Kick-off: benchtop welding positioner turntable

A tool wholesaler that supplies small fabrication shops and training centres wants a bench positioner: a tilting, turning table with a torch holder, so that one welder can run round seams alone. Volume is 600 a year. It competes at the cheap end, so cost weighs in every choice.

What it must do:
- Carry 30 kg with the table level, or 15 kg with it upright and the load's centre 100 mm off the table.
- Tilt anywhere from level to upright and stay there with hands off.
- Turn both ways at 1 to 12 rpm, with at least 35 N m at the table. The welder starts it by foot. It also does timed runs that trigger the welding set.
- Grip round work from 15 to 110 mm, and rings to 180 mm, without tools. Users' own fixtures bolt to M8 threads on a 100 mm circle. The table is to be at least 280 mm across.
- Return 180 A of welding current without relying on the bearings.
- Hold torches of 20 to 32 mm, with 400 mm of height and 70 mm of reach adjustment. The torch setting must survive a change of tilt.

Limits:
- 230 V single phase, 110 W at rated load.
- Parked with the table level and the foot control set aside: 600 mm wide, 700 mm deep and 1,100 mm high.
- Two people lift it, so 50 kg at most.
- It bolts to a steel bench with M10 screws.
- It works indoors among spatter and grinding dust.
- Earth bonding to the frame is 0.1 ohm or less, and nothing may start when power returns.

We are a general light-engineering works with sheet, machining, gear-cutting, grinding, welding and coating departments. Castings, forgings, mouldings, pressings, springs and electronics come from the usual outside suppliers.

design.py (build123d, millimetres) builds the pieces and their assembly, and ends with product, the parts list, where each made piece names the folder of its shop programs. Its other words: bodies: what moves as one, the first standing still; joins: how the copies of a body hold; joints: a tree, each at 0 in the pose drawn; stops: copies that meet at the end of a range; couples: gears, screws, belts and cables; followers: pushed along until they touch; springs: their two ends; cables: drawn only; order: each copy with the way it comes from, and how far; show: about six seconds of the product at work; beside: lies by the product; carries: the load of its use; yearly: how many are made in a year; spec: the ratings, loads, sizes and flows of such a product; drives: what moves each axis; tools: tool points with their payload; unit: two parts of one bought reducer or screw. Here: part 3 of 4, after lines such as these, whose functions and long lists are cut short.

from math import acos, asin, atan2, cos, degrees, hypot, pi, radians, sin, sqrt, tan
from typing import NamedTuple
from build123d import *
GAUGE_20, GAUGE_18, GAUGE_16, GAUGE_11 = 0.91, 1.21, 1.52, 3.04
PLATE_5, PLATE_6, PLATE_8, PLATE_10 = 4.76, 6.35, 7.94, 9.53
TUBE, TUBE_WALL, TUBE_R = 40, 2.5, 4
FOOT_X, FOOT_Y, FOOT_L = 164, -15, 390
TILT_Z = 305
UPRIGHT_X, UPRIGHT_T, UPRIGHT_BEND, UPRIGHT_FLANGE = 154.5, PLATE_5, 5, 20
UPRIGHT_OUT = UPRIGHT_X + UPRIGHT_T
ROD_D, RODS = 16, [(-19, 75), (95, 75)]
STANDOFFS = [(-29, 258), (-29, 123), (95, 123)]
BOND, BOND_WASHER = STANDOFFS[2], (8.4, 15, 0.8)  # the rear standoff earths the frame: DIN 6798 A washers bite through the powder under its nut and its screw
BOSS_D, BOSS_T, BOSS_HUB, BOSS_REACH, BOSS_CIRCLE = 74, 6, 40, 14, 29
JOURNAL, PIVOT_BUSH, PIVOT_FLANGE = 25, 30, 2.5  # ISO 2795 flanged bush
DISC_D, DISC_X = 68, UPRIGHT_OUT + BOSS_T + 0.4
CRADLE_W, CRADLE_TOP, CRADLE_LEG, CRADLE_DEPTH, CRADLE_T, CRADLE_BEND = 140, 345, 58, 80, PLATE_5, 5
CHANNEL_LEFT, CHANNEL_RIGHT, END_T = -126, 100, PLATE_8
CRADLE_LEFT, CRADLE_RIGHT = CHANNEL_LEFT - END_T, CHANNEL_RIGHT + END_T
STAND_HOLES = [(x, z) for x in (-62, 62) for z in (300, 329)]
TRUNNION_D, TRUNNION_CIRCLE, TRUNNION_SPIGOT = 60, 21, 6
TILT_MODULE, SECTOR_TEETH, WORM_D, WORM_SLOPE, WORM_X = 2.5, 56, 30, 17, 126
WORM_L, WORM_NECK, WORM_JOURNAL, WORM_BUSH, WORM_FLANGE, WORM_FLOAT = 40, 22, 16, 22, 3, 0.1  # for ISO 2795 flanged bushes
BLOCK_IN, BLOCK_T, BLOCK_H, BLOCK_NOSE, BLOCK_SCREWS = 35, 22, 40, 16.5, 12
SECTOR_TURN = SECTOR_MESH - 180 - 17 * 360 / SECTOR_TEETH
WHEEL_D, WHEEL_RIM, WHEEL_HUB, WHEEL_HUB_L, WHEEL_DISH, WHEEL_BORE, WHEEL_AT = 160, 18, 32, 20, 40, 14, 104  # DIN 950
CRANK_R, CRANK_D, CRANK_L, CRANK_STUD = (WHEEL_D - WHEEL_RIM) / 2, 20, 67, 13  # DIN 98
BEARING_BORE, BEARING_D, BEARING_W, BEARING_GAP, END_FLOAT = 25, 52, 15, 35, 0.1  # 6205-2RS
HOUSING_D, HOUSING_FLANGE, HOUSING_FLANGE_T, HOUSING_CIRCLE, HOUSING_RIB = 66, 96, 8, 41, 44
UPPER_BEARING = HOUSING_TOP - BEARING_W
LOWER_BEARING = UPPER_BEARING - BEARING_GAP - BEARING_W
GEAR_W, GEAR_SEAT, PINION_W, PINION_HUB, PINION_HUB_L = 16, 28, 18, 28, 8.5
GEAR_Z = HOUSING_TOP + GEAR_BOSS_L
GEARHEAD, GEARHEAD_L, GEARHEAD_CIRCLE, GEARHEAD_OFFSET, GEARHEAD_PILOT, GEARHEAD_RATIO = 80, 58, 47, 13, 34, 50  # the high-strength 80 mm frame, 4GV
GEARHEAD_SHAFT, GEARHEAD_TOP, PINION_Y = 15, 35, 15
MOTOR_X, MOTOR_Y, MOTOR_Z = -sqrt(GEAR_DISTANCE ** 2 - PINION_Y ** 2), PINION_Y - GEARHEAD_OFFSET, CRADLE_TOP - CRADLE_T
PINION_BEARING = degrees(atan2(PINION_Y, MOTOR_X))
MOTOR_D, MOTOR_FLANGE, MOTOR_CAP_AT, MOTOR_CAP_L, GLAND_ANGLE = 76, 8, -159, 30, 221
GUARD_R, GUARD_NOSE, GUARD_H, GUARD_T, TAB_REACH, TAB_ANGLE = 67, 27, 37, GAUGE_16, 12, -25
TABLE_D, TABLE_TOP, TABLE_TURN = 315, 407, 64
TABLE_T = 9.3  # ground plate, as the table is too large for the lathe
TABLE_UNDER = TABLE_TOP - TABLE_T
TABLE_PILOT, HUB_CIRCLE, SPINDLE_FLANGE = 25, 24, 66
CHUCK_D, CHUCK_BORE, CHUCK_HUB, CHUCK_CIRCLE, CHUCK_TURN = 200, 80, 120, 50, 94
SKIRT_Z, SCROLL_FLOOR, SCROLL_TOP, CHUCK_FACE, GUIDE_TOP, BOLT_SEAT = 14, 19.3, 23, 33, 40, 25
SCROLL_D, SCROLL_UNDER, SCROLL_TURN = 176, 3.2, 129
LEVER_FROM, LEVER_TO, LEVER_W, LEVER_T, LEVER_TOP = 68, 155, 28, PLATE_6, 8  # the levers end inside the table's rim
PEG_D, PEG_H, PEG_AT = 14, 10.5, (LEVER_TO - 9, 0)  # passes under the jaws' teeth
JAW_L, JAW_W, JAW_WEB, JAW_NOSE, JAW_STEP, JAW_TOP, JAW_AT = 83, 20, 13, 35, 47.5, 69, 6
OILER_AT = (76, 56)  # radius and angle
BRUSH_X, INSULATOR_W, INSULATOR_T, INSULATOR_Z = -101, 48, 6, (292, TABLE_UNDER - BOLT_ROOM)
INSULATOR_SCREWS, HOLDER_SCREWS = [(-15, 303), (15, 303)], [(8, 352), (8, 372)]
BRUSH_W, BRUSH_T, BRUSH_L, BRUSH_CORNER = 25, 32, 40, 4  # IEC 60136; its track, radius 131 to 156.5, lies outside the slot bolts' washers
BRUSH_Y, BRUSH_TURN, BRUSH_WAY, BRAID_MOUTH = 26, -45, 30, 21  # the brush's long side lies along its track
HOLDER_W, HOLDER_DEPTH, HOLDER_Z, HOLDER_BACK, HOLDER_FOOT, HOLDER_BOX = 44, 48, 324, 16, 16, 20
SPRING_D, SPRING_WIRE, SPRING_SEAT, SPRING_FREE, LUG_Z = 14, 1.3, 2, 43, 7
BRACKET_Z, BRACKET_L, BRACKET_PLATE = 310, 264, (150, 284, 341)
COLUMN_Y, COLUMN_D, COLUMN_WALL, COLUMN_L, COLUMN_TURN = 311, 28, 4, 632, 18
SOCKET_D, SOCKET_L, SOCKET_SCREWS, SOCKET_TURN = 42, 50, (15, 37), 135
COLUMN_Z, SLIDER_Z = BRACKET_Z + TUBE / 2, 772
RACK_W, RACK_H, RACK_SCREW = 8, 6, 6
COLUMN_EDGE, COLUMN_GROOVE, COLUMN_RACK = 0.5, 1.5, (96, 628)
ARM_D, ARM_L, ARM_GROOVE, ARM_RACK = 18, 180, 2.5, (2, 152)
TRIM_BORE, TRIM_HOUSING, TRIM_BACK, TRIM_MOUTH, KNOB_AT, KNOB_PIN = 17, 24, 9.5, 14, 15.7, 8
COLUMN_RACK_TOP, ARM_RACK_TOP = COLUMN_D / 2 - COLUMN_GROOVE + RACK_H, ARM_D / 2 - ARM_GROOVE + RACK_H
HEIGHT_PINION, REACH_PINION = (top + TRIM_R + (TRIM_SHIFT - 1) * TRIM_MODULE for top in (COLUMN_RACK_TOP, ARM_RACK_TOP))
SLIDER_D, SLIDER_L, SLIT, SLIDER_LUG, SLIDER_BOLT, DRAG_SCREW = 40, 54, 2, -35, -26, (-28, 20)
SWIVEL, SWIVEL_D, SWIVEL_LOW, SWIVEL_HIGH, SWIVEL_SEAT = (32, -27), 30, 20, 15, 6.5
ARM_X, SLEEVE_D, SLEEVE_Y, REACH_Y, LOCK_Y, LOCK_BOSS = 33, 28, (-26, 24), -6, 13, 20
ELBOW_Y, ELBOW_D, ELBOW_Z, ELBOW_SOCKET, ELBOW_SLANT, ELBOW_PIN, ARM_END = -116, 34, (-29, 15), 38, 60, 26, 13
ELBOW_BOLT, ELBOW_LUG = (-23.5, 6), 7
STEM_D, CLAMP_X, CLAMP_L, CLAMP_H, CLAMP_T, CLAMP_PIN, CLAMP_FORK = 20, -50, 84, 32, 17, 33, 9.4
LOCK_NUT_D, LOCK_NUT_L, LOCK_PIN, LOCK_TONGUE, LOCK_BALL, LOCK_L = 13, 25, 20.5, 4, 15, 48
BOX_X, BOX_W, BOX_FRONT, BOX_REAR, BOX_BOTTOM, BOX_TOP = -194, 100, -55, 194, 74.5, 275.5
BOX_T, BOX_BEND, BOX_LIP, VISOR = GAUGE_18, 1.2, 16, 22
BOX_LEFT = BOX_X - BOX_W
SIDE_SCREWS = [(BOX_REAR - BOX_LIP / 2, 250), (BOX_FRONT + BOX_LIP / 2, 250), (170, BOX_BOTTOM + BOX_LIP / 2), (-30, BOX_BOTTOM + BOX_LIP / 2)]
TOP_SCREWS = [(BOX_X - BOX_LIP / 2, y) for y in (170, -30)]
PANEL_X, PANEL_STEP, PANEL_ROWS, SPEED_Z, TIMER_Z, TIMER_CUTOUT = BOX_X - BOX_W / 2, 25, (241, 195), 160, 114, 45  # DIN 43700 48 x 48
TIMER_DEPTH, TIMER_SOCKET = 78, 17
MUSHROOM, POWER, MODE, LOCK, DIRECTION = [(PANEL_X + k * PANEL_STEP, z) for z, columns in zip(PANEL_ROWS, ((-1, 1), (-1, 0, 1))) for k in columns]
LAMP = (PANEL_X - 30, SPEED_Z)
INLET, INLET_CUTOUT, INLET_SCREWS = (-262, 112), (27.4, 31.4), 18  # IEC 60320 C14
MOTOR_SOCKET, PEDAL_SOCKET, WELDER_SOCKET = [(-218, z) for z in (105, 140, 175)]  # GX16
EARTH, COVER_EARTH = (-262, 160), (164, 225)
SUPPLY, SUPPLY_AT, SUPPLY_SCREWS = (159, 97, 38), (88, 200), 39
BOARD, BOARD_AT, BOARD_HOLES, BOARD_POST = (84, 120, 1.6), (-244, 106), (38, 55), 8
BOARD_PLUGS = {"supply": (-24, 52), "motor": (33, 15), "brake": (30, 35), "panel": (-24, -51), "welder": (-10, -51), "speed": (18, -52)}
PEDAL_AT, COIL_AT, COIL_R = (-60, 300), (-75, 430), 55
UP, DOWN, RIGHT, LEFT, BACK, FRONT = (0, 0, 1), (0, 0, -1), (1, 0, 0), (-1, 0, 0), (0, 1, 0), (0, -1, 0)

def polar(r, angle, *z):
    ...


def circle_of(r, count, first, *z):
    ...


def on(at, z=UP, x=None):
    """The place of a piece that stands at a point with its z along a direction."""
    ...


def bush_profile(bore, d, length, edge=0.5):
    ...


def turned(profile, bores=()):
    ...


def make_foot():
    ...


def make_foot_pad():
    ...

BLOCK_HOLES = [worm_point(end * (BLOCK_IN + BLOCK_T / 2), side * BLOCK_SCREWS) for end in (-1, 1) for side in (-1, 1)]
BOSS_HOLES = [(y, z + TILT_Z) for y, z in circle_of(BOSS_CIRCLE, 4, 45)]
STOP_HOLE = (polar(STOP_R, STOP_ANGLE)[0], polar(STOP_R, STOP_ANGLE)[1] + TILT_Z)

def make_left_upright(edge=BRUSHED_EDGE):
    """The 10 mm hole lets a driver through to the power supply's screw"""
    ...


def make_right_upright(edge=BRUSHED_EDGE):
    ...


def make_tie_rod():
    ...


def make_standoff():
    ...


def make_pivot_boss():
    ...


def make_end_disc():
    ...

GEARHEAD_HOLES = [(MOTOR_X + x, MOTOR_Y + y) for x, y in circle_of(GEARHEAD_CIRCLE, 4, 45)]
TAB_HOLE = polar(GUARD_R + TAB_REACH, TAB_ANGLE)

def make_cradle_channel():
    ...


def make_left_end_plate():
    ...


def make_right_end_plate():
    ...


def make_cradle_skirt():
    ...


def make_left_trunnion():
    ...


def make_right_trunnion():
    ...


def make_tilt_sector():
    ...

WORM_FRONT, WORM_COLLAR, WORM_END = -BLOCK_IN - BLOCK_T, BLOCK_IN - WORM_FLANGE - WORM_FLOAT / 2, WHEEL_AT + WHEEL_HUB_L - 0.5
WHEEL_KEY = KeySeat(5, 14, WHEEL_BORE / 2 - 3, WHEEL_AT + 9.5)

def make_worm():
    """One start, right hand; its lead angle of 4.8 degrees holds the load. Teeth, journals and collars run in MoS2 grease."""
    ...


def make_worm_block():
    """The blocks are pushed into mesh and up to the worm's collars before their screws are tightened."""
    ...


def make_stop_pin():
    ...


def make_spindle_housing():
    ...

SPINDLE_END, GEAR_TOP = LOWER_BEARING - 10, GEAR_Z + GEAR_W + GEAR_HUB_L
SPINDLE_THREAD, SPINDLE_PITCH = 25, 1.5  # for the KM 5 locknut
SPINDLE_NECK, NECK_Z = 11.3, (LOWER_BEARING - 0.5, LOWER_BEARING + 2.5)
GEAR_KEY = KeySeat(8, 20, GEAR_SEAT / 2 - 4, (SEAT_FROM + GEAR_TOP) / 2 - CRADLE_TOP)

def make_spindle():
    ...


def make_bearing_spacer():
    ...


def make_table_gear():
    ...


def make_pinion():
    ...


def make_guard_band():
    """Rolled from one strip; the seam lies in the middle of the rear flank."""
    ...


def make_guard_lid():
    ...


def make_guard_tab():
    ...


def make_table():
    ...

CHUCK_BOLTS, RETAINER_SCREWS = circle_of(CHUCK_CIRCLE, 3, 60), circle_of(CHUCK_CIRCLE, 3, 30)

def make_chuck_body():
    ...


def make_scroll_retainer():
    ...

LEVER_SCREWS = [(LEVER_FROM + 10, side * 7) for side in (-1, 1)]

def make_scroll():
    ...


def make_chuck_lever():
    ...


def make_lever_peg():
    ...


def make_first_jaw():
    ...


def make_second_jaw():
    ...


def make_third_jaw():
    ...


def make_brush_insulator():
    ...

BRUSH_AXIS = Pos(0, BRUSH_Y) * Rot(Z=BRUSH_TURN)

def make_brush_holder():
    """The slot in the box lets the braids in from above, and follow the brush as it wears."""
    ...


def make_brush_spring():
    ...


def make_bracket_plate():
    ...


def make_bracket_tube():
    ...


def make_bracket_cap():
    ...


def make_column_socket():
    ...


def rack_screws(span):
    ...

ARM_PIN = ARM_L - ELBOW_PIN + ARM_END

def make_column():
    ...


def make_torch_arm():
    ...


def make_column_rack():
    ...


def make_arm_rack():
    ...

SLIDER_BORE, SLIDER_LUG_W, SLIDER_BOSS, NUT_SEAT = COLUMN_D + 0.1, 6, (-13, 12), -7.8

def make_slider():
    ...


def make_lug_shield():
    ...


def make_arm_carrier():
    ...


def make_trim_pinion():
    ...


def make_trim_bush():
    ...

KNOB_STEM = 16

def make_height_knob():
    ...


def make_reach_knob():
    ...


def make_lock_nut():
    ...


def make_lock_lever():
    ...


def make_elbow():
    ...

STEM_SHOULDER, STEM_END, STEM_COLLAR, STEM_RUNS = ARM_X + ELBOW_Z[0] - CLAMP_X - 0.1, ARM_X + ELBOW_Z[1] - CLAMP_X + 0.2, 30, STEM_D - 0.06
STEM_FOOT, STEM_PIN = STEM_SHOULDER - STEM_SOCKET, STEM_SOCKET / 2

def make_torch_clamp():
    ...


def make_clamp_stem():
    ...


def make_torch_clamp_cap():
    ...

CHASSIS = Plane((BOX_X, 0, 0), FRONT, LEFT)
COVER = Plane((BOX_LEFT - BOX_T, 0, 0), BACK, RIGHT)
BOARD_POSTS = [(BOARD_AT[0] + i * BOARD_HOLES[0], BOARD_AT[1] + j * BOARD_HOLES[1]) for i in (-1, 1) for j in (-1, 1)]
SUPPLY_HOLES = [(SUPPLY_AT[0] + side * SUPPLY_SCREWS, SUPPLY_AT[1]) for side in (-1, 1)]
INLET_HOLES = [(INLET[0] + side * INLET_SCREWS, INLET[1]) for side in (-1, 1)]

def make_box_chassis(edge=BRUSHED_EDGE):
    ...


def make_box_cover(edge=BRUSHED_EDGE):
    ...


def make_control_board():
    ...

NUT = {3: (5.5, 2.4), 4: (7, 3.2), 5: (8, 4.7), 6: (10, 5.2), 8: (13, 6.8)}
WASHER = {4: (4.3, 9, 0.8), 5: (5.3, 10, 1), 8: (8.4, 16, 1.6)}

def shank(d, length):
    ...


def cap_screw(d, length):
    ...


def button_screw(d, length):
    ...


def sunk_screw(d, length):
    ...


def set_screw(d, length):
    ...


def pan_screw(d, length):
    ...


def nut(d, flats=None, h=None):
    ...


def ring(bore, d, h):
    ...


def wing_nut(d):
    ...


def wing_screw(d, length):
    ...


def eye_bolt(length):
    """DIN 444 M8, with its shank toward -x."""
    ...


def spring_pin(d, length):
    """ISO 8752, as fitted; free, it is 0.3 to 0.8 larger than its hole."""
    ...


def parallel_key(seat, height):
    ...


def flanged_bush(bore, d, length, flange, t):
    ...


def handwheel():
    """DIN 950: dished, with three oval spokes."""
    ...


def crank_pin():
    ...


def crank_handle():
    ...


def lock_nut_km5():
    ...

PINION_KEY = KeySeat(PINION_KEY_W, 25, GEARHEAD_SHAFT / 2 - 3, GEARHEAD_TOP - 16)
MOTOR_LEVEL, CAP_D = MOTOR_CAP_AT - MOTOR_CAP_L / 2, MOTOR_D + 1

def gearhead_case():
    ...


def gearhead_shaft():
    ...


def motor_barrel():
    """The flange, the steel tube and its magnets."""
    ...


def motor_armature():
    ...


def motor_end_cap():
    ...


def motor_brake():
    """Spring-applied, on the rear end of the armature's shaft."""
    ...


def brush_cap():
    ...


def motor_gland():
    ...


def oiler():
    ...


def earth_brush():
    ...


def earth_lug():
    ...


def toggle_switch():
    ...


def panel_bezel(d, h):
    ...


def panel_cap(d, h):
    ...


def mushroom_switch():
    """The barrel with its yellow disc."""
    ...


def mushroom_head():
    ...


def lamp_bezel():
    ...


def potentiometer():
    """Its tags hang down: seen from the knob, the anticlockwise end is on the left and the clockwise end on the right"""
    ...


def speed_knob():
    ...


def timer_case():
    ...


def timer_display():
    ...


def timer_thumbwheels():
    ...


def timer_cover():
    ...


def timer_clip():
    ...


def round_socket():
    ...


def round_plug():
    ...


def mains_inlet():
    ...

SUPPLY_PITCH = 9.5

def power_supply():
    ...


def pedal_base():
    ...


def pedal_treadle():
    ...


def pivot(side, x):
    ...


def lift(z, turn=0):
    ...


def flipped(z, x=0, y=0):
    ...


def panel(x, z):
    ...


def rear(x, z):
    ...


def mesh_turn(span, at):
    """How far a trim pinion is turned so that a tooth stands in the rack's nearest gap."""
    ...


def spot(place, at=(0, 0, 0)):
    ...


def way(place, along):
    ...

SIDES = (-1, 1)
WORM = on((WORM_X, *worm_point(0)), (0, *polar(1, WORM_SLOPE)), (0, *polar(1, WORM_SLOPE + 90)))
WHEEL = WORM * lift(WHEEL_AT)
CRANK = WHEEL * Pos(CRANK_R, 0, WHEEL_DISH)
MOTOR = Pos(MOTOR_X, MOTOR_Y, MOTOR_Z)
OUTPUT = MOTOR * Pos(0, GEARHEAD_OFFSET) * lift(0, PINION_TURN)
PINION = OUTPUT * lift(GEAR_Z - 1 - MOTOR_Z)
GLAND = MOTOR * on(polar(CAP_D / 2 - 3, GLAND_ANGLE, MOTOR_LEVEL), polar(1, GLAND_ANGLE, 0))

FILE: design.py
SPINDLE, TABLE = lift(CRADLE_TOP, TABLE_TURN), lift(TABLE_UNDER, TABLE_TURN)
GUARD = lift(CRADLE_TOP, PINION_BEARING)
NOSE_TAB = degrees(atan2(GEARHEAD_HOLES[1][1] - PINION_Y, GEARHEAD_HOLES[1][0] - MOTOR_X))
TABS = [Pos(MOTOR_X, PINION_Y) * lift(CRADLE_TOP, NOSE_TAB) * Pos(GUARD_NOSE + TAB_REACH, 0), lift(CRADLE_TOP, TAB_ANGLE) * Pos(GUARD_R + TAB_REACH, 0)]
DECK_SCREWS = [Pos(*at, CRADLE_TOP + GUARD_T * (k == 1)) for k, at in enumerate(GEARHEAD_HOLES)] + [Pos(*TAB_HOLE, CRADLE_TOP + GUARD_T)]
CHUCK = lift(TABLE_TOP, CHUCK_TURN)
SCROLL = CHUCK * lift(0, SCROLL_TURN)
LEVERS = [SCROLL * lift(LEVER_TOP - LEVER_T, turn) for turn in (0, 180)]
JAWS = [CHUCK * lift(0, 120 * k) * Pos(JAW_AT, 0) for k in range(3)]
HOLDER = Pos(BRUSH_X, CRADLE_W / 2 + INSULATOR_T, HOLDER_Z)
BRUSH = HOLDER * BRUSH_AXIS * lift(TABLE_UNDER - BRUSH_L - HOLDER_Z)
SPRING = HOLDER * Pos(0, BRUSH_Y, HOLDER_FOOT - SPRING_SEAT)
LUG = HOLDER * on((0, HOLDER_DEPTH, LUG_Z), BACK, RIGHT)
BRACKET_Y = CRADLE_W / 2 + PLATE_8
SOCKET = Pos(0, COLUMN_Y) * lift(COLUMN_Z, SOCKET_TURN)
STAND = Pos(0, COLUMN_Y) * lift(0, COLUMN_TURN)
COLUMN = STAND * on((0, 0, COLUMN_Z), RIGHT, UP)
SLIDER = STAND * lift(SLIDER_Z)
CARRIER = SLIDER * Pos(*SWIVEL)
ARM_REAR = ELBOW_Y + ARM_END + ARM_L
ARM = CARRIER * on((ARM_X, ARM_REAR, 0), RIGHT, FRONT)
TRIMS = [SLIDER * on((HEIGHT_PINION, 0, 0), BACK, LEFT) * lift(0, mesh_turn(COLUMN_RACK, SLIDER_Z - COLUMN_Z)),
         CARRIER * on((ARM_X + REACH_PINION, REACH_Y, 0), UP, LEFT) * lift(0, mesh_turn(ARM_RACK, ARM_REAR - REACH_Y))]
LOCK_NUT = CARRIER * flipped(-SWIVEL_LOW) * lift(0, -52)
ELBOW = CARRIER * on((ARM_X, ELBOW_Y, 0), RIGHT, BACK) * lift(0, -ELBOW_SLANT)
CLAMP = CARRIER * Pos(CLAMP_X, ELBOW_Y)
CLAMP_HALVES = [CLAMP, CLAMP * lift(0, 180)]
CLAMP_SEATS = [half * on((-CLAMP_T, CLAMP_PIN, 0), LEFT, UP) for half in CLAMP_HALVES]
TIMER, SPEED = panel(PANEL_X, TIMER_Z), panel(PANEL_X, SPEED_Z)
BEHIND = flipped(-BOX_T)
SOCKETS = [rear(*at) for at in (MOTOR_SOCKET, PEDAL_SOCKET, WELDER_SOCKET)]
COVER_SCREWS = [on((BOX_LEFT, y, z), LEFT) for y, z in SIDE_SCREWS] + [Pos(x, y, BOX_TOP) for x, y in TOP_SCREWS]
POWER_SUPPLY = on((BOX_X - BOX_T, *SUPPLY_AT), LEFT, FRONT)
CONTROL_BOARD = Pos(*BOARD_AT, BOX_BOTTOM + BOARD_POST)
EARTH_STUD = rear(*EARTH) * flipped(0)
COVER_STUD = on((BOX_LEFT, *COVER_EARTH), RIGHT, BACK)
EARTH_TAGS = [EARTH_STUD * lift(BOX_T), COVER_STUD * lift(0.8)]
PEDAL = Pos(*PEDAL_AT)

if __name__ == "__main__":
    foot, pad, rod, standoff, boss, disc = make_foot(), make_foot_pad(), make_tie_rod(), make_standoff(), make_pivot_boss(), make_end_disc()
    skirt, worm_block, tab, lever, trim_pinion, trim_bush = make_cradle_skirt(), make_worm_block(), make_guard_tab(), make_chuck_lever(), make_trim_pinion(), make_trim_bush()
    m8x16, m8x35, m6x12, m6x16, m5x8, m5x12, m5x16 = (cap_screw(*size) for size in ((8, 16), (8, 35), (6, 12), (6, 16), (5, 8), (5, 12), (5, 16)))
    pan_3x4, pan_3x8, pan_4x6, m3x6 = pan_screw(3, 4), pan_screw(3, 8), pan_screw(4, 6), cap_screw(3, 6)
    washer_8, washer_5, nut_8, pin_3 = ring(*WASHER[8]), ring(*WASHER[5]), nut(8), spring_pin(3, 16)
    pivot_bush, worm_bush = flanged_bush(JOURNAL, PIVOT_BUSH, 17.5, 35, PIVOT_FLANGE), flanged_bush(WORM_JOURNAL, WORM_BUSH, BLOCK_T, 28, WORM_FLANGE)
    inner_ring, outer_ring = turned(bush_profile(BEARING_BORE, 33.6, BEARING_W, 0.3)), turned(bush_profile(34, BEARING_D, BEARING_W, 0.3))
    toggle, bezel, button, panel_nut, socket, socket_nut, plug = toggle_switch(), panel_bezel(18, 7), panel_cap(13, 5), nut(12, 15, 2.5), round_socket(), nut(16, 19, 3), round_plug()
    clinch_nut = turned([(2, -0.9), (2.7, -0.9), (2.7, 0), (3.95, 0), (3.95, 2), (2, 2)])
    assembly = Compound(children=[
        *[Pos(side * FOOT_X, FOOT_Y, PLATE_5 + TUBE / 2) * foot for side in SIDES],  # Foot
        *[Pos(side * FOOT_X, FOOT_Y) * lift(0, turn) * Pos(0, -FOOT_L / 2) * pad for side in SIDES for turn in (0, 180)],  # Foot pad
        pivot(-1, UPRIGHT_X) * Pos(0, -TILT_Z) * make_left_upright(),  # Left upright-1
        pivot(1, UPRIGHT_X) * Pos(0, -TILT_Z) * make_right_upright(),  # Right upright-1
        *[on((0, y, z), RIGHT) * rod for y, z in RODS],  # Tie rod
        *[on((side * UPRIGHT_OUT, y, z), (side, 0, 0)) * lift(WASHER[8][2]) * m8x16 for side in SIDES for y, z in RODS],  # Rod screw
        *[on((side * UPRIGHT_OUT, y, z), (side, 0, 0)) * washer_8 for side in SIDES for y, z in RODS],  # Rod washer
        *[pivot(side, UPRIGHT_OUT) * boss for side in SIDES],  # Pivot boss
        *[pivot(side, UPRIGHT_OUT) * flipped(-BOSS_REACH) * pivot_bush for side in SIDES],  # Pivot bush
        *[on((side * UPRIGHT_X, y, z), (-side, 0, 0)) * cap_screw(5, 10) for side in SIDES for y, z in BOSS_HOLES],  # Boss screw
        *[pivot(side, DISC_X) * disc for side in SIDES],  # End disc
        *[pivot(side, DISC_X + GAUGE_11) * washer_8 for side in SIDES],  # Disc washer
        *[pivot(side, DISC_X + GAUGE_11 + WASHER[8][2]) * m8x16 for side in SIDES],  # Disc screw, thread lock
        on((UPRIGHT_X, *STOP_HOLE), LEFT) * make_stop_pin(),  # Stop pin-1
        on((UPRIGHT_OUT, *STOP_HOLE), RIGHT) * m8x16,  # Stop screw-1
        *[WORM * lift(z) * worm_block for z in (WORM_FRONT, BLOCK_IN)],  # Worm block
        *[WORM * place * worm_bush for place in (lift(-BLOCK_IN), flipped(BLOCK_IN))],  # Worm bush
        *[on((UPRIGHT_OUT, y, z), RIGHT) * m8x16 for y, z in BLOCK_HOLES],  # Block screw
        WORM * make_worm(),  # Worm-1
        WORM * parallel_key(WHEEL_KEY, 5),  # Handwheel key-1
        WHEEL * handwheel(),  # Handwheel-1
        WHEEL * lift(WHEEL_HUB_L) * ring(5.5, 18, 2),  # Handwheel washer-1
        WHEEL * lift(WHEEL_HUB_L + 2) * m5x12,  # Handwheel screw, thread lock-1
        CRANK * crank_pin(),  # Crank pin-1
        CRANK * crank_handle(),  # Crank handle-1

        flipped(CRADLE_TOP) * make_cradle_channel(),  # Cradle channel-1
        pivot(-1, -CHANNEL_LEFT) * make_left_end_plate(),  # Left end plate-1
        pivot(1, CHANNEL_RIGHT) * make_right_end_plate(),  # Right end plate-1
        *[on((CRADLE_LEFT, y, CRADLE_TOP - CRADLE_DEPTH), FRONT, RIGHT) * skirt for y in (1 + GAUGE_11 - CRADLE_W / 2, CRADLE_W / 2 - 1)],  # Cradle skirt
        pivot(-1, -CRADLE_LEFT) * make_left_trunnion(),  # Left trunnion-1
        pivot(1, CRADLE_RIGHT) * make_right_trunnion(),  # Right trunnion-1
        pivot(1, WORM_X) * lift(0, SECTOR_TURN) * make_tilt_sector(),  # Tilt sector-1
        *[pivot(-1, -CHANNEL_LEFT) * flipped(0, *at) * m6x16 for at in circle_of(TRUNNION_CIRCLE, 4, 45)],  # Trunnion screw
        *[pivot(1, CHANNEL_RIGHT) * flipped(0, *at) * cap_screw(6, 30) for at in circle_of(TRUNNION_CIRCLE, 4, 45)],  # Sector screw
        lift(CRADLE_TOP) * make_spindle_housing(),  # Spindle housing-1
        *[flipped(MOTOR_Z, *at) * m6x12 for at in circle_of(HOUSING_CIRCLE, 4, 45)],  # Housing screw, thread lock
        *[lift(z) * outer_ring for z in (LOWER_BEARING, UPPER_BEARING)],  # Bearing outer ring
        *[lift(z) * inner_ring for z in (LOWER_BEARING, UPPER_BEARING)],  # Bearing inner ring
        lift(LOWER_BEARING + BEARING_W) * make_bearing_spacer(),  # Bearing spacer-1
        SPINDLE * make_spindle(),  # Spindle-1
        SPINDLE * parallel_key(GEAR_KEY, 7),  # Gear key-1
        lift(GEAR_Z, TABLE_TURN) * make_table_gear(),  # Table gear-1
        flipped(LOWER_BEARING) * lock_nut_km5(),  # Spindle locknut-1
        MOTOR * gearhead_case(),  # Gearhead-1
        OUTPUT * gearhead_shaft(),  # Gearhead shaft-1
        MOTOR * lift(-50) * ring(8, 14, 15.5),  # Gearhead input pinion-1
        *[MOTOR * flipped(-GEARHEAD_L - MOTOR_FLANGE, *at) * m5x16 for at in circle_of(GEARHEAD_CIRCLE, 4, 45)],  # Motor screw
        MOTOR * motor_barrel(),  # Motor barrel-1
        MOTOR * motor_armature(),  # Motor armature-1
        MOTOR * motor_end_cap(),  # Motor end cap-1
        MOTOR * motor_brake(),  # Motor brake-1
        *[MOTOR * on(polar(CAP_D / 2 - 3, angle, MOTOR_LEVEL), polar(1, angle, 0)) * brush_cap() for angle in (0, 180)],  # Motor brush cap
        GLAND * motor_gland(),  # Motor gland-1
        OUTPUT * parallel_key(PINION_KEY, 5),  # Pinion key-1
        PINION * make_pinion(),  # Pinion-1
        PINION * on((PINION_KEY.floor + 11, 0, -PINION_HUB_L / 2), RIGHT) * set_screw(5, 6),  # Pinion set screw, thread lock-1
        *[place * washer_5 for place in DECK_SCREWS],  # Deck washer
        *[place * lift(WASHER[5][2]) * m5x16 for place in DECK_SCREWS[:4]],  # Gearhead screw
        DECK_SCREWS[4] * lift(WASHER[5][2]) * m5x8,  # Guard screw-1
        GUARD * make_guard_band(),  # Guard band-1
        GUARD * lift(GUARD_H) * make_guard_lid(),  # Guard lid-1
        *[place * tab for place in TABS],  # Guard tab
        on((BRUSH_X, CRADLE_W / 2 + INSULATOR_T, 0), FRONT, RIGHT) * make_brush_insulator(),  # Brush insulator-1
        *[on((BRUSH_X + x, CRADLE_W / 2 + INSULATOR_T, z), BACK) * m5x12 for x, z in INSULATOR_SCREWS],  # Insulator screw
        HOLDER * make_brush_holder(),  # Brush holder-1
        *[on((BRUSH_X + x, CRADLE_W / 2, z), FRONT) * m5x16 for x, z in HOLDER_SCREWS],  # Holder screw
        SPRING * make_brush_spring(),  # Brush spring-1
        BRUSH * earth_brush(),  # Earth brush-1
        LUG * earth_lug(),  # Return lug-1
        LUG * lift(24) * turned([*shank(8, 35), (0, 0)]),  # Return stud-1
        LUG * lift(3 + NUT[8][1]) * washer_8,  # Return washer-1
        *[LUG * lift(z) * nut_8 for z in (3, 3 + NUT[8][1] + WASHER[8][2])],  # Return nut

        TABLE * make_table(),  # Table-1
        *[TABLE * Pos(*at) * m6x12 for at in circle_of(HUB_CIRCLE, 4, 45, TABLE_T - 6.4)],  # Table screw, thread lock
        CHUCK * make_chuck_body(),  # Chuck body-1
        CHUCK * Pos(*polar(*OILER_AT, CHUCK_FACE)) * oiler(),  # Oiler-1
        CHUCK * make_scroll_retainer(),  # Scroll retainer-1
        *[CHUCK * flipped(0, *at) * sunk_screw(3, 8) for at in RETAINER_SCREWS],  # Retainer screw
        *[CHUCK * Pos(*at, BOLT_SEAT) * m8x35 for at in CHUCK_BOLTS],  # Chuck bolt
        SCROLL * make_scroll(),  # Scroll-1
        *[place * lever for place in LEVERS],  # Chuck lever
        *[place * Pos(*PEG_AT, LEVER_T) * make_lever_peg() for place in LEVERS],  # Lever peg
        *[place * flipped(0, *at) * sunk_screw(5, 12) for place in LEVERS for at in [*LEVER_SCREWS, PEG_AT]],  # Lever screw, thread lock
        JAWS[0] * make_first_jaw(),  # First jaw-1
        JAWS[1] * make_second_jaw(),  # Second jaw-1
        JAWS[2] * make_third_jaw(),  # Third jaw-1

        on((0, BRACKET_Y, 0), FRONT, RIGHT) * make_bracket_plate(),  # Bracket plate-1
        Pos(0, BRACKET_Y + BRACKET_L / 2, BRACKET_Z) * make_bracket_tube(),  # Bracket tube-1
        on((0, BRACKET_Y + BRACKET_L, BRACKET_Z), BACK, RIGHT) * make_bracket_cap(),  # Bracket cap-1
        *[on((x, BRACKET_Y, z), BACK) * cap_screw(8, 20) for x, z in STAND_HOLES],  # Bracket screw
        *[on((x, CRADLE_W / 2 - CRADLE_T, z), FRONT, RIGHT) * nut_8 for x, z in STAND_HOLES],  # Bracket nut
        SOCKET * make_column_socket(),  # Column socket-1
        *[SOCKET * on((COLUMN_D / 2 + 8, 0, z), RIGHT) * set_screw(8, 8) for z in SOCKET_SCREWS],  # Socket set screw
        COLUMN * make_column(),  # Column-1
        COLUMN * lift(COLUMN_RACK_TOP - RACK_H) * make_column_rack(),  # Column rack-1
        *[COLUMN * Pos(x, 0, COLUMN_RACK_TOP) * cap_screw(3, 10) for x in rack_screws(COLUMN_RACK)],  # Column rack screw
        SLIDER * make_slider(),  # Slider-1
        SLIDER * on((SLIDER_BOLT, NUT_SEAT, 0), FRONT, UP) * nut(6),  # Slider nut-1
        SLIDER * on((SLIDER_BOLT, SLIDER_BOSS[1], 0), BACK, (3, 0, 1)) * wing_screw(6, 25),  # Slider wing screw-1
        SLIDER * on((SLIDER_LUG - GAUGE_20, -SLIT / 2, 0), RIGHT, UP) * make_lug_shield(),  # Lug shield-1
        *[SLIDER * on((DRAG_SCREW[0], -SLIDER_LUG_W - GAUGE_20, side * DRAG_SCREW[1]), FRONT) * pan_screw(3, 12) for side in SIDES],  # Drag screw
        *[place * trim_pinion for place in TRIMS],  # Trim pinion
        *[place * trim_bush for place in TRIMS],  # Trim bush
        TRIMS[0] * lift(KNOB_AT) * make_height_knob(),  # Height knob-1
        TRIMS[1] * lift(KNOB_AT) * make_reach_knob(),  # Reach knob-1
        *[place * on((-KNOB_STEM / 2, 0, KNOB_AT + KNOB_PIN), RIGHT) * pin_3 for place in TRIMS],  # Knob pin
        CARRIER * make_arm_carrier(),  # Arm carrier-1
        CARRIER * lift(SWIVEL_SEAT) * m8x35,  # Swivel screw, thread lock-1
        LOCK_NUT * make_lock_nut(),  # Lock nut-1
        LOCK_NUT * lift(LOCK_PIN) * make_lock_lever(),  # Lock lever-1
        LOCK_NUT * on((0, -6, LOCK_PIN), BACK) * spring_pin(3, 12),  # Lock pin-1
        CARRIER * flipped(-ARM_D / 2 - 16, ARM_X, LOCK_Y) * lift(0, 90) * wing_screw(6, 16),  # Arm wing screw-1
        ARM * make_torch_arm(),  # Torch arm-1
        ARM * lift(ARM_RACK_TOP - RACK_H) * make_arm_rack(),  # Arm rack-1
        *[ARM * Pos(x, 0, ARM_RACK_TOP) * cap_screw(3, 10) for x in rack_screws(ARM_RACK)],  # Arm rack screw
        ELBOW * make_elbow(),  # Elbow-1
        ARM * on((ARM_PIN, -SLEEVE_D / 2, 0), BACK) * spring_pin(4, SLEEVE_D),  # Elbow pin-1
        ELBOW * on((ELBOW_BOLT[0], -ELBOW_LUG, ELBOW_BOLT[1]), FRONT) * cap_screw(5, 25),  # Elbow screw, thread lock-1
        ELBOW * on((ELBOW_BOLT[0], ELBOW_LUG, ELBOW_BOLT[1]), BACK, (1, 0, 2)) * wing_nut(5),  # Elbow wing nut-1
        CLAMP_HALVES[0] * make_torch_clamp(),  # Torch clamp-1
        CLAMP_HALVES[1] * make_torch_clamp_cap(),  # Torch clamp cap-1
        CLAMP * on((STEM_FOOT, 0, 0), RIGHT, UP) * make_clamp_stem(),  # Clamp stem-1
        CLAMP * Pos(STEM_FOOT + STEM_PIN, 0, -STEM_COLLAR / 2) * spring_pin(4, STEM_COLLAR),  # Stem pin-1
        CLAMP * on((STEM_END, 0, 0), RIGHT) * ring(8.4, 24, 2),  # Stem washer-1
        CLAMP * on((STEM_END + 2, 0, 0), RIGHT) * button_screw(8, 12),  # Stem screw, thread lock-1
        *[half * Pos(CLAMP_T / 2, CLAMP_PIN) * eye_bolt(70) for half in CLAMP_HALVES],  # Eye bolt
        *[half * Pos(CLAMP_T / 2, CLAMP_PIN, -CLAMP_H / 2) * spring_pin(8, CLAMP_H) for half in CLAMP_HALVES],  # Clamp pin
        *[seat * washer_8 for seat in CLAMP_SEATS],  # Clamp washer
        CLAMP_SEATS[0] * lift(WASHER[8][2], 50) * wing_nut(8),  # Clamp wing nut-1
        CLAMP_SEATS[1] * lift(WASHER[8][2]) * nut_8,  # Clamp nut-1

        *[on((-UPRIGHT_OUT, y, z), LEFT) * standoff for y, z in STANDOFFS],  # Standoff
        *[on((-UPRIGHT_X, *at), RIGHT) * lift(BOND_WASHER[2] * (at == BOND)) * m8x16 for at in STANDOFFS],  # Standoff screw
        *[on((BOX_X - BOX_T, *at), LEFT) * lift(BOND_WASHER[2] * (at == BOND)) * nut_8 for at in STANDOFFS],  # Standoff nut
        *[on((x, *BOND), outward) * ring(*BOND_WASHER) for x, outward in ((BOX_X - BOX_T, LEFT), (-UPRIGHT_X, RIGHT))],  # Bonding washer
        CHASSIS.location * make_box_chassis(),  # Box chassis-1
        COVER.location * make_box_cover(),  # Box cover-1
        *[place * BEHIND * clinch_nut for place in COVER_SCREWS],  # Clinch nut
        *[place * lift(BOX_T) * pan_4x6 for place in COVER_SCREWS],  # Cover screw
        panel(*POWER) * toggle,  # Power switch-1
        panel(*MODE) * lift(0, 180) * toggle,  # Mode switch-1
        panel(*DIRECTION) * lift(0, 180) * toggle,  # Direction switch-1
        *[panel(*at) * panel_nut for at in (POWER, MODE, DIRECTION)],  # Switch nut
        panel(*LAMP) * lamp_bezel(),  # Pilot lamp-1
        panel(*LAMP) * lift(1) * panel_cap(12, 9),  # Lamp lens-1
        panel(*MUSHROOM) * mushroom_switch(),  # Mushroom switch-1
        panel(*MUSHROOM) * lift(12) * mushroom_head(),  # Mushroom head-1
        panel(*MUSHROOM) * BEHIND * socket_nut,  # Mushroom nut-1
        panel(*LOCK) * bezel,  # Lock switch-1
        panel(*LOCK) * lift(7) * button,  # Lock button-1
        *[panel(*at) * BEHIND * panel_nut for at in (LAMP, LOCK)],  # Button nut
        SPEED * potentiometer(),  # Potentiometer-1
        SPEED * turned([(0, -8), (3, -8), (3, 15.5), (2.5, 16), (0, 16)]),  # Potentiometer shaft-1
        SPEED * nut(9, 12, 2),  # Potentiometer nut-1
        SPEED * speed_knob(),  # Speed knob-1
        SPEED * lift(21) * panel_cap(16, 1.2),  # Speed knob cap-1
        TIMER * timer_case(),  # Timer-1
        TIMER * timer_display(),  # Timer display-1
        TIMER * timer_thumbwheels(),  # Timer thumbwheels-1
        TIMER * timer_cover(),  # Timer cover-1
        TIMER * BEHIND * timer_clip(),  # Timer clip-1
        rear(*INLET) * mains_inlet(),  # Mains inlet-1
        *[rear(*at) * lift(3) * pan_3x8 for at in INLET_HOLES],  # Inlet screw
        *[rear(*at) * BEHIND * lift(0, 30) * nut(3) for at in INLET_HOLES],  # Inlet nut
        SOCKETS[0] * socket,  # Motor socket-1
        SOCKETS[1] * socket,  # Pedal socket-1
        SOCKETS[2] * socket,  # Welder socket-1
        *[place * BEHIND * socket_nut for place in SOCKETS],  # Socket nut
        SOCKETS[0] * plug,  # Motor plug-1
        SOCKETS[1] * plug,  # Pedal plug-1
        SOCKETS[2] * plug,  # Welder plug-1
        EARTH_STUD * turned([(0, 0), (2, 0), (2, 11.5), (1.55, 12), (0, 12)]),  # Earth stud-1
        COVER_STUD * turned([(0, 0), (5, 0), (5, 0.8), (2, 0.8), (2, 7.5), (1.55, 8), (0, 8)]),  # Cover earth stud-1
        *[place * ring(4.3, 9, 1.6) for place in EARTH_TAGS],  # Earth tag
        *[place * lift(1.6) * ring(4.3, 8, 1) for place in EARTH_TAGS],  # Earth lock washer
        *[place * lift(2.6) * nut(4) for place in EARTH_TAGS],  # Earth nut
        POWER_SUPPLY * power_supply(),  # Power supply-1
        *[on((BOX_X, y, z), RIGHT) * pan_3x4 for y, z in SUPPLY_HOLES],  # Supply screw
        *[Pos(x, y, BOX_BOTTOM) * ring(3, 4.2, BOARD_POST) for x, y in BOARD_POSTS],  # Board post
        CONTROL_BOARD * make_control_board(),  # Control board-1
        *[Pos(x, y, BOX_BOTTOM + BOARD_POST + BOARD[2]) * m3x6 for x, y in BOARD_POSTS],  # Board screw
        PEDAL * pedal_base(),  # Pedal base-1
        PEDAL * pedal_treadle(),  # Pedal treadle-1
    ])


# ================================================================ product
BLUE, BLACK, OXIDE, ZINC = "#27a9ee paint", "#2a3038 paint", "blackened steel", "zinc steel"
MILD, SHEET, FREE_CUTTING, C45, ALLOY, A356 = "mild steel S235", "steel DC01", "free-cutting steel 11SMnPb30", "steel C45", "alloy steel 42CrMo4", "aluminium A356"
MADE = [
    (MILD, BLUE, ["Foot", "Foot pad", "Left upright", "Right upright", "End disc"]),
    (SHEET, BLUE, ["Guard band", "Guard lid", "Guard tab", "Box chassis", "Box cover"]),
    (MILD, BLACK, ["Cradle channel", "Left end plate", "Right end plate", "Cradle skirt", "Bracket plate", "Bracket tube", "Bracket cap", "Column socket"]),
    (MILD, OXIDE, ["Tie rod", "Worm block", "Table", "Scroll retainer", "Chuck lever"]),
    (FREE_CUTTING, OXIDE, ["Standoff", "Pivot boss", "Stop pin", "Spindle housing", "Bearing spacer", "Lever peg"]),
    (C45, OXIDE, ["Left trunnion", "Right trunnion", "Worm", "Spindle", "Table gear", "Pinion"]),
    (ALLOY, OXIDE, ["Scroll", "First jaw", "Second jaw", "Third jaw"]),
    ("ductile iron", OXIDE, ["Tilt sector"]),
    ("cast iron", "#2f8f7c paint", ["Chuck body"]),
    (MILD, "chrome", ["Column", "Torch arm"]),
    (FREE_CUTTING, ZINC, ["Column rack", "Trim pinion", "Lock nut", "Lock lever", "Clamp stem"]),
    (SHEET, ZINC, ["Lug shield"]),
    ("brass C360", "brass", ["Arm rack", "Trim bush"]),
    (A356, "aluminium", ["Slider", "Arm carrier", "Height knob", "Reach knob", "Elbow", "Torch clamp", "Torch clamp cap"]),
    ("aluminium 6061-T6", "aluminium", ["Brush holder"]),
    ("phenolic laminate", "#d2a512 plastic", ["Brush insulator"]),
    ("stainless steel 304", "stainless steel", ["Brush spring"]),
    ("FR4", "green plastic", ["Control board"]),
]
BLACK_SCREWS = {
    "ISO4762 M8x16": ["Rod screw", "Disc screw, thread lock", "Block screw", "Stop screw", "Standoff screw"], "ISO4762 M8x20": ["Bracket screw"], "ISO4762 M8x35": ["Chuck bolt"], "ISO4762 M6x12": ["Housing screw, thread lock", "Table screw, thread lock"],
    "ISO4762 M6x16": ["Trunnion screw"], "ISO4762 M6x30": ["Sector screw"], "ISO4762 M5x8": ["Guard screw"], "ISO4762 M5x10": ["Boss screw"], "ISO4762 M5x12": ["Handwheel screw, thread lock", "Insulator screw"],
    "ISO4762 M5x16": ["Gearhead screw", "Motor screw", "Holder screw"], "ISO10642 M3x8": ["Retainer screw"], "ISO10642 M5x12": ["Lever screw, thread lock"],
    "ISO4026 M5x6": ["Pinion set screw, thread lock"], "ISO4026 M8x8": ["Socket set screw"]}
STANDARD = {
    "ROD M8x35": ["Return stud"], "ISO4762 M8x35": ["Swivel screw, thread lock"], "ISO4762 M5x25": ["Elbow screw, thread lock"], "ISO4762 M3x10": ["Column rack screw", "Arm rack screw"], "ISO7380 M8x12": ["Stem screw, thread lock"],
    "ISO7045 M3x12": ["Drag screw"], "ISO7045 M3x8": ["Inlet screw"], "ISO7045 M3x4": ["Supply screw"], "ISO4762 M3x6": ["Board screw"], "ISO7045 M4x6": ["Cover screw"],
    "ISO7089 M8": ["Rod washer", "Disc washer", "Clamp washer", "Return washer"], "ISO7089 M5": ["Deck washer"], "ISO4032 M8": ["Standoff nut", "Clamp nut", "Bracket nut", "Return nut"], "ISO4032 M6": ["Slider nut"],
    "ISO4032 M4": ["Earth nut"], "ISO4032 M3": ["Inlet nut"], "DIN315 M5": ["Elbow wing nut"], "DIN315 M8": ["Clamp wing nut"],
    "CLINCH M4": ["Clinch nut"], "STUD M4x12": ["Earth stud"], "STANDOFF M3x8": ["Board post"], "BEARING 6205": ["Bearing outer ring", "Bearing inner ring"]}


def thread(male, d, pitch, z0, z1, x=0, y=0):
    return {"male": male, "d": d, "pitch": pitch, "from": [x, y, z0], "to": [x, y, z1]}


def unit(name, material, finish, grams=None, *threads):
    return {"bought": name, "material": material, "finish": finish, **({"grams": grams} if grams else {}), **({"threads": list(threads)} if threads else {})}


MOTOR_UNIT, GEARBOX_UNIT = "permanent-magnet DC motor 24 V 80 W 2200 rpm, suppressed, 80 mm flange, with spring-applied brake 24 V 8 W 0.3 N m", "high-strength spur gearbox 50:1, 16 N m, 80 mm flange, 15 mm shaft in ball bearings"
CRANK_UNIT = "revolving handle DIN 98 E 20, M8"
TIMER_UNIT, PEDAL_UNIT, POT_UNIT = "digital timer relay DH48S 24 V 3 W with cover and rear socket", "foot switch TFS-1 250 V 10 A", "potentiometer 4.7 kohm 2 W, knurled shaft"
LAMP_UNIT, MUSHROOM_UNIT, LOCK_UNIT, KNOB_UNIT = "panel lamp 12 mm 24 V 0.5 W", "emergency-stop mushroom 30 mm for a 16 mm hole, latching, turn to release, positively opening break contact, yellow disc", "push button 12 mm 250 V 3 A, latching", "fluted push-on knob 28 mm for a 6 mm knurled shaft"
TOGGLE_THREAD, BARREL_THREAD = thread(True, 12, 0.75, 8, -BOX_T), thread(True, 12, 0.75, 0, -14)
PLUG_PINS = {"Motor": "4 pins, 5 A", "Pedal": "3 pins, 7 A", "Welder": "2 pins, 7 A"}  # no plug fits another's socket
UNITS = {
    "Gearhead": unit(GEARBOX_UNIT, "aluminium", "#8d9196 paint", 620, *[thread(False, 5, 0.8, *ends, *at) for ends in ((0, -15), (-GEARHEAD_L, 15 - GEARHEAD_L)) for at in circle_of(GEARHEAD_CIRCLE, 4, 45)]),
    "Gearhead shaft": unit(GEARBOX_UNIT, "steel", "steel", 160),
    "Gearhead input pinion": unit(GEARBOX_UNIT, "steel", "steel", 12),
    "Motor barrel": unit(MOTOR_UNIT, "steel", "#27477e paint", 1150),
    "Motor armature": unit(MOTOR_UNIT, "steel", "copper", 850),
    "Motor end cap": unit(MOTOR_UNIT, "aluminium", "#c2d0da paint", 170),
    "Motor brush cap": unit(MOTOR_UNIT, "bakelite", "black plastic", 5),
    "Motor gland": unit(MOTOR_UNIT, "brass", "chrome", 15),
    "Motor brake": unit(MOTOR_UNIT, "steel", BLACK, 300),
    "Pivot bush": unit("flanged sintered bronze bush ISO 2795 25 x 30 x 20", "bronze", "bronze"),
    "Worm bush": unit("flanged sintered bronze bush ISO 2795 16 x 22 x 25", "bronze", "bronze"),
    "Handwheel": unit("spoked handwheel DIN 950 160, aluminium, bore 14 with keyway, tapped M8", "aluminium", "aluminium", None, thread(False, 8, 1.25, WHEEL_DISH, WHEEL_DISH - WHEEL_RIM, CRANK_R)),
    "Crank pin": unit(CRANK_UNIT, "steel", ZINC, None, thread(True, 8, 1.25, 0, -CRANK_STUD)),
    "Crank handle": unit(CRANK_UNIT, "aluminium", "aluminium"),
    "Handwheel key": unit("parallel key DIN 6885 A 5 x 5 x 14", "steel", "steel"),
    "Pinion key": unit("parallel key DIN 6885 A 5 x 5 x 25", "steel", "steel"),
    "Gear key": unit("parallel key DIN 6885 A 8 x 7 x 20", "steel", "steel"),
    **{name: unit(f"spring pin ISO 8752 {size}", "spring steel", "steel") for name, size in (("Knob pin", "3 x 16"), ("Lock pin", "3 x 12"), ("Elbow pin", "4 x 28"), ("Stem pin", "4 x 30"), ("Clamp pin", "8 x 32"))},
    "Handwheel washer": unit("large washer DIN 440 M5", "steel", ZINC),
    "Stem washer": unit("large washer ISO 7093 M8", "steel", ZINC),

    "Spindle locknut": unit("self-locking bearing nut KMK 5, M25 x 1.5", "steel", OXIDE, None, thread(False, SPINDLE_THREAD, SPINDLE_PITCH, 0, 9)),
    "Oiler": unit("press-in ball oiler 8 mm", "brass", "brass"),
    "Earth brush": unit("copper-graphite earth brush 32 x 25 x 40, 200 A, with two braids", "copper", "copper", 175),
    "Return lug": unit("copper cable lug M8 with two barrels, 2 x 16 mm2", "copper", "copper"),
    "Slider wing screw": unit("wing screw DIN 316 M6 x 25", "steel", ZINC, None, thread(True, 6, 1, 0, -25)),
    "Arm wing screw": unit("wing screw DIN 316 M6 x 16", "steel", ZINC, None, thread(True, 6, 1, 0, -16)),
    "Eye bolt": unit("eye bolt DIN 444 M8 x 70", "steel", ZINC, None, {"male": True, "d": 8, "pitch": 1.25, "from": [-12, 0, 0], "to": [-70, 0, 0]}),
    "Power switch": unit("toggle switch DPST 250 V 15 A, 12 mm bush", "bakelite", "chrome", 28, TOGGLE_THREAD),
    "Mode switch": unit("toggle switch DPDT on-on 250 V 15 A, 12 mm bush", "bakelite", "chrome", 30, TOGGLE_THREAD),
    "Direction switch": unit("toggle switch DPDT on-on 250 V 15 A, 12 mm bush", "bakelite", "chrome", 30, TOGGLE_THREAD),
    "Switch nut": unit("panel nut M12 x 0.75", "brass", "chrome", None, thread(False, 12, 0.75, 0, 2.5)),
    "Button nut": unit("panel nut M12 x 0.75", "brass", "chrome", None, thread(False, 12, 0.75, 0, 2.5)),
    "Potentiometer nut": unit("panel nut M9 x 0.75", "brass", "chrome", None, thread(False, 9, 0.75, 0, 2)),
    "Socket nut": unit("panel nut M16 x 1", "brass", "chrome", None, thread(False, 16, 1, 0, 3)),
    "Pilot lamp": unit(LAMP_UNIT, "PC", "black plastic", 5, BARREL_THREAD),
    "Lamp lens": unit(LAMP_UNIT, "PC", "#d8141c plastic", 1),
    "Mushroom switch": unit(MUSHROOM_UNIT, "PC", "#f2c200 plastic", 18, thread(True, 16, 1, 0, -14)),
    "Mushroom head": unit(MUSHROOM_UNIT, "PC", "#d8141c plastic", 6),
    "Mushroom nut": unit("panel nut M16 x 1", "brass", "chrome", None, thread(False, 16, 1, 0, 3)),
    "Lock switch": unit(LOCK_UNIT, "PC", "black plastic", 6, BARREL_THREAD),
    "Lock button": unit(LOCK_UNIT, "PC", "#d8141c plastic", 1),
    "Potentiometer": unit(POT_UNIT, "steel", ZINC, 20, thread(True, 9, 0.75, 6, -BOX_T)),
    "Potentiometer shaft": unit(POT_UNIT, "brass", "brass", 5),
    "Speed knob": unit(KNOB_UNIT, "ABS", "black plastic", 9),
    "Speed knob cap": unit(KNOB_UNIT, "aluminium", "aluminium", 1),
    "Timer": unit(TIMER_UNIT, "ABS", "#b4bccb plastic", 130),
    "Timer display": unit(TIMER_UNIT, "PC", "#8f2f42 plastic", 2),
    "Timer thumbwheels": unit(TIMER_UNIT, "ABS", "#66738a plastic", 6),
    "Timer cover": unit(TIMER_UNIT, "PC", "clear", 12),
    "Timer clip": unit("panel mounting clip Y92F-30", "acetal", "black plastic", 8),
    "Mains inlet": unit("mains inlet IEC 60320 C14 250 V 10 A with fuse T2A", "PA6", "black plastic", 15),
    **{f"{name} socket": unit(f"panel socket GX16, {pins}", "zinc", "chrome", 12, thread(True, 16, 1, 0, -9), thread(True, 16, 1, 10, 2)) for name, pins in PLUG_PINS.items()},
    **{f"{name} plug": unit(f"keyed cable plug GX16, {pins}, with cord grip", "zinc", "chrome", 22, thread(False, 16, 1, 3.5, 10)) for name, pins in PLUG_PINS.items()},
    "Earth lock washer": unit("toothed lock washer DIN 6798 A M4", "steel", ZINC),
    "Bonding washer": unit("toothed lock washer DIN 6798 A M8", "steel", ZINC),
    "Cover earth stud": unit("earthing weld stud M4 x 8, 10 mm flange", "steel", "copper", None, thread(True, 4, 0.7, 0.8, 8)),
    "Earth tag": unit("ring terminal M4", "brass", "brass"),
    "Power supply": unit("enclosed power supply HRP-150-24, 230 V to 24 V 150 W, constant-current limit", "aluminium", "aluminium", 610, *[thread(False, 3, 0.5, 0, 3.5, side * SUPPLY_SCREWS) for side in SIDES]),
    "Pedal base": unit(PEDAL_UNIT, "ABS", "black plastic", 110),
    "Pedal treadle": unit(PEDAL_UNIT, "ABS", "black plastic", 50),
}
pieces = {name: {"folder": name.lower().replace(" ", "_"), "material": material, "finish": finish} for material, finish, names in MADE for name in names}
pieces |= {name: {"bought": size, "finish": OXIDE} for size, names in BLACK_SCREWS.items() for name in names}
pieces |= {name: {"bought": size} for size, names in STANDARD.items() for name in names} | UNITS
pieces["Spindle"]["threads"] = [thread(True, SPINDLE_THREAD, SPINDLE_PITCH, SPINDLE_END - CRADLE_TOP, NECK_Z[0] - CRADLE_TOP)]


def copies(*names):
    """"Foot" stands for its only copy, ("Foot pad", 4) for four, and "Foot-2" for itself."""
    return [copy for name in names for copy in ([f"{name[0]}-{k + 1}" for k in range(name[1])] if isinstance(name, tuple) else [name if name[-1].isdigit() else f"{name}-1"])]


def put(source, travel, *names):
    return {"put": [name for name in names if name[0] == "@"] or copies(*names), "from": list(source), "travel": travel}


def put_by(path, *names):
    return {"put": copies(*names), "path": path}


def first(*names):
    return {"put": [names[0]] if names[0][0] == "@" else copies(*names)}


def group(name, *steps):
    return {"group": name, "steps": list(steps)}


def joined(kind, name, *others):
    return [[*copies(name), other, kind] for other in copies(*others)]


def joint(name, kind, parent, body, place, axis, at=(0, 0, 0), **more):
    return {"name": name, "type": kind, "on": parent, "moves": body, "at": spot(place, at), "axis": way(place, axis), **more}


def lead(d, colour, *points, body="frame", start=None, end=None):
    """A cable through points; it leaves the first along start and reaches the last along end."""
    points = [(body, p) if len(p) == 3 else p for p in points]
    at = [Vector(*p) for _, p in points]
    ways = [start, *[((b - a).normalized() + (c - b).normalized()).normalized() for a, b, c in zip(at, at[1:], at[2:])], end]
    return {"d": d, "finish": f"{colour} rubber", "through": [[name, list(p), [round(v, 3) for v in w]] for (name, p), w in zip(points, ways)]}


def plug_pin(name, k=0):
    x, y = BOARD_PLUGS[name]
    return spot(CONTROL_BOARD, (x + k, y, BOARD[2]))


def over(point, z):
    return (*point[:2], z)


def toggle_tag(at, column, row):
    return (at[0] + 4.5 * column, BOX_FRONT + 26, at[1] + 9 * row)


def button_tag(at, side):
    return (at[0] + 3 * side, BOX_FRONT + 26, at[1])


def supply_tag(k):
    return spot(POWER_SUPPLY, (7 - SUPPLY[0] / 2, k * SUPPLY_PITCH, 18))


def timer_tag(pin):
    """The octal base has its key at the bottom, between pins 8 and 1; they count clockwise seen from the rear."""
    return spot(TIMER, polar(10, 270 + 45 * (pin - 0.5), -TIMER_DEPTH - TIMER_SOCKET))


def socket_tag(at, side, drop=0):
    return (at[0] + 2.5 * side, BOX_REAR - 13, at[1] - drop)


def link(d, colour, a, b, reach):
    """A loop behind the front panel, between two tags that both face the rear."""
    return lead(d, colour, a, ((a[0] + b[0]) / 2, max(a[1], b[1]) + reach, (a[2] + b[2]) / 2), b, start=BACK, end=FRONT)


# Mains, 230 V 1 A: inlet with its T2A fuse > both poles of the power switch > supply. Earth: inlet > stud > supply, cover and chassis > rear standoff > frame.
# 24 V 6.5 A: supply > board (fuse 6.3 A) > half bridge > motor relay > direction switch > motor socket > motor (3.4 A, limited to 5) > shunt on the board. At rest the relay shorts the motor; its second pole feeds the brake's coil (0.33 A) only while the motor is on.
# 24 V 0.2 A: board > pilot lamp, and mushroom, whose latching break contact stops everything > pedal > the board's run line > timer, both relays (35 mA) and 12 V (25 mA) for the speed control.
# Only the pedal starts a run. The hold relay keeps it on through the mode switch and either the timer's break contact (auto) or the lock button (foot), and lets go on overload or loss of power.
# The welder's trigger runs through the hold relay's second pole and the mode switch's: in foot mode the table turns without it.
# The welding current, 200 A, runs table > brush > two braids > lug > stud, whose outer nut takes the welder's return lead. The machine has no encoder.
# After a power cut or a stop the board keeps both relays off until READY, the line behind the mushroom, is live and RUN is dead: the pedal has been let go.
READY, AUX, RUN, HOLD, GROUND = (plug_pin("panel", 2.5 * k) for k in (-2.5, -1.5, -0.5, 0.5, 1.5))
TIMER_PLUS, TIMER_MINUS, TIMER_COMMON, TIMER_BREAK = (timer_tag(pin) for pin in (7, 2, 8, 5))
wires = [
    *[lead(2, colour, spot(rear(*INLET), (-7 * side, 4, -25)), (-266 + 7 * side, 154, 132), (-280 + 2 * side, 140, 200), (-276 + 2 * side, 100, 255), (-240, 20, 256 + 2 * side), toggle_tag(POWER, -side, 1), start=FRONT, end=FRONT)
      for side, colour in ((1, "brown"), (-1, "blue"))],  # IEC 60320: seen from outside with earth on top, the inlet's fused live pin is on the left
    *[lead(2, colour, toggle_tag(POWER, -side, 0), (-236 - 3 * side, -8, 238), (-246 - 3 * side, 60, 225), (-248 - 3 * side, 150, 182 - 5 * side), supply_tag(k), start=BACK, end=RIGHT)
      for side, colour, k in ((1, "brown", -3), (-1, "blue", -2))],
    lead(2, "green", spot(rear(*INLET), (0, 8, -25)), (-260, 157, 138), (-262, 178, 148), spot(EARTH_STUD, (0, 4.5, 2.4)), start=FRONT, end=(0, 1, 0.5)),
    lead(2, "green", spot(EARTH_STUD, (0, -4.5, 2.4)), (-258, 175, 178), (-240, 163, 190), supply_tag(-1), start=(0, -1, 0.5), end=RIGHT),
    lead(2, "green", spot(EARTH_STUD, (4.5, 0, 2.4)), (-272, 176, 168), (-262, 158, 235), (-262, 130, 252), (-278, 142, 232), spot(COVER_STUD, (-4.5, 0, 2)), start=(-1, -1, 0), end=(-0.5, 1, 0)),
    *[lead(2.4, colour, supply_tag(k), (-246 + 2 * side, 156, 205 + 5 * side), (-250 + 2 * side, 142, 140), over(plug_pin("supply", 2 * side), 102), plug_pin("supply", 2 * side), start=LEFT, end=DOWN)
      for side, colour, k in ((-1, "red", 2), (1, "black", 1))],
    *[lead(2.4, colour, plug_pin("motor", 4 * side), over(plug_pin("motor", 4 * side), 108), (-242 + 2 * side, 70, 150), (-238 + 3 * side, -2, 194), toggle_tag(DIRECTION, side, 0), start=UP, end=FRONT)
      for side, colour in ((-1, "red"), (1, "black"))],
    *[link(2.4, colour, toggle_tag(DIRECTION, side, 1), toggle_tag(DIRECTION, -side, -1), 15 + 2 * side) for side, colour in ((-1, "black"), (1, "red"))],  # the crossed links that reverse the motor
    *[lead(2.4, colour, toggle_tag(DIRECTION, side, -1), (-236 + 3 * side, -8, 174), (-238 + 2 * side, 50, 144), (-226 + 2 * side, 140, 118), socket_tag(MOTOR_SOCKET, side), start=BACK, end=BACK)
      for side, colour in ((-1, "red"), (1, "black"))],
    *[lead(1.4, "white", plug_pin("brake", 1.5 * side), over(plug_pin("brake", 1.5 * side), 94), (MOTOR_SOCKET[0] + 2.5 * side, 164, 100), socket_tag(MOTOR_SOCKET, side, 3), start=UP, end=BACK)
      for side in SIDES],  # the brake's coil
    *[lead(1.4, colour, plug_pin("speed", 2.5 * k), over(plug_pin("speed", 2.5 * k), 125), (PANEL_X + 3 * k, 30, 144), spot(SPEED, (5 * k, -9, -18)), start=UP, end=FRONT)
      for k, colour in ((-1, "black"), (0, "white"), (1, "red"))],  # low end, wiper and 5 V: clockwise is faster
    lead(1.4, "red", AUX, over(AUX, 135), (-272, 20, 205), (-272, -8, 238), button_tag(MUSHROOM, -1), start=UP, end=FRONT),
    lead(1.4, "red", AUX, over(AUX, 112), (-277, 12, 146), button_tag(LAMP, -1), start=UP, end=FRONT),
    lead(1.4, "black", GROUND, over(GROUND, 100), (-242, 60, 111), TIMER_MINUS, start=UP, end=FRONT),
    lead(1.4, "black", TIMER_MINUS, (-250, 60, 124), (-268, 20, 143), button_tag(LAMP, 1), start=BACK, end=FRONT),
    lead(1.4, "yellow", button_tag(MUSHROOM, 1), (-250, 0, 234), (-240, 120, 150), socket_tag(PEDAL_SOCKET, -1), start=BACK, end=BACK),
    lead(1.4, "orange", socket_tag(PEDAL_SOCKET, 1), (-236, 120, 132), (-262, 68, 122), over(RUN, 106), RUN, start=FRONT, end=DOWN),
    lead(1.4, "orange", RUN, over(RUN, 96), (-258, 49, 106), TIMER_PLUS, start=UP, end=FRONT),
    link(1.4, "yellow", button_tag(MUSHROOM, 1), toggle_tag(MODE, -1, 0), 22),
    lead(1.4, "yellow", toggle_tag(MODE, -1, 0), (-276, 8, 176), over(READY, 120), READY, start=BACK, end=DOWN),
    lead(1.4, "white", toggle_tag(MODE, -1, 1), (-282, 5, 190), (-282, 46, 142), (-272, 62, 122), (-250, 55, 106), TIMER_COMMON, start=BACK, end=FRONT),
    link(1.4, "white", toggle_tag(MODE, -1, -1), button_tag(LOCK, -1), 16),
    lead(1.4, "violet", button_tag(LOCK, 1), (-242, 0, 188), (-243, 56, 142), TIMER_BREAK, start=BACK, end=FRONT),
    lead(1.4, "violet", TIMER_BREAK, (-256, 50, 123), over(HOLD, 106), HOLD, start=BACK, end=DOWN),
    lead(1.4, "grey", plug_pin("welder", -1.25), over(plug_pin("welder", -1.25), 120), (-258, 30, 170), (-263, -6, 193), toggle_tag(MODE, 1, 0), start=UP, end=FRONT),
    lead(1.4, "grey", toggle_tag(MODE, 1, 1), (-262, 0, 202), (-244, 130, 168), (-228, 168, 172), socket_tag(WELDER_SOCKET, -1), start=BACK, end=BACK),
    lead(1.4, "grey", plug_pin("welder", 1.25), over(plug_pin("welder", 1.25), 112), (-230, 156, 144), (-222, 172, 166), socket_tag(WELDER_SOCKET, 1), start=UP, end=BACK),
]
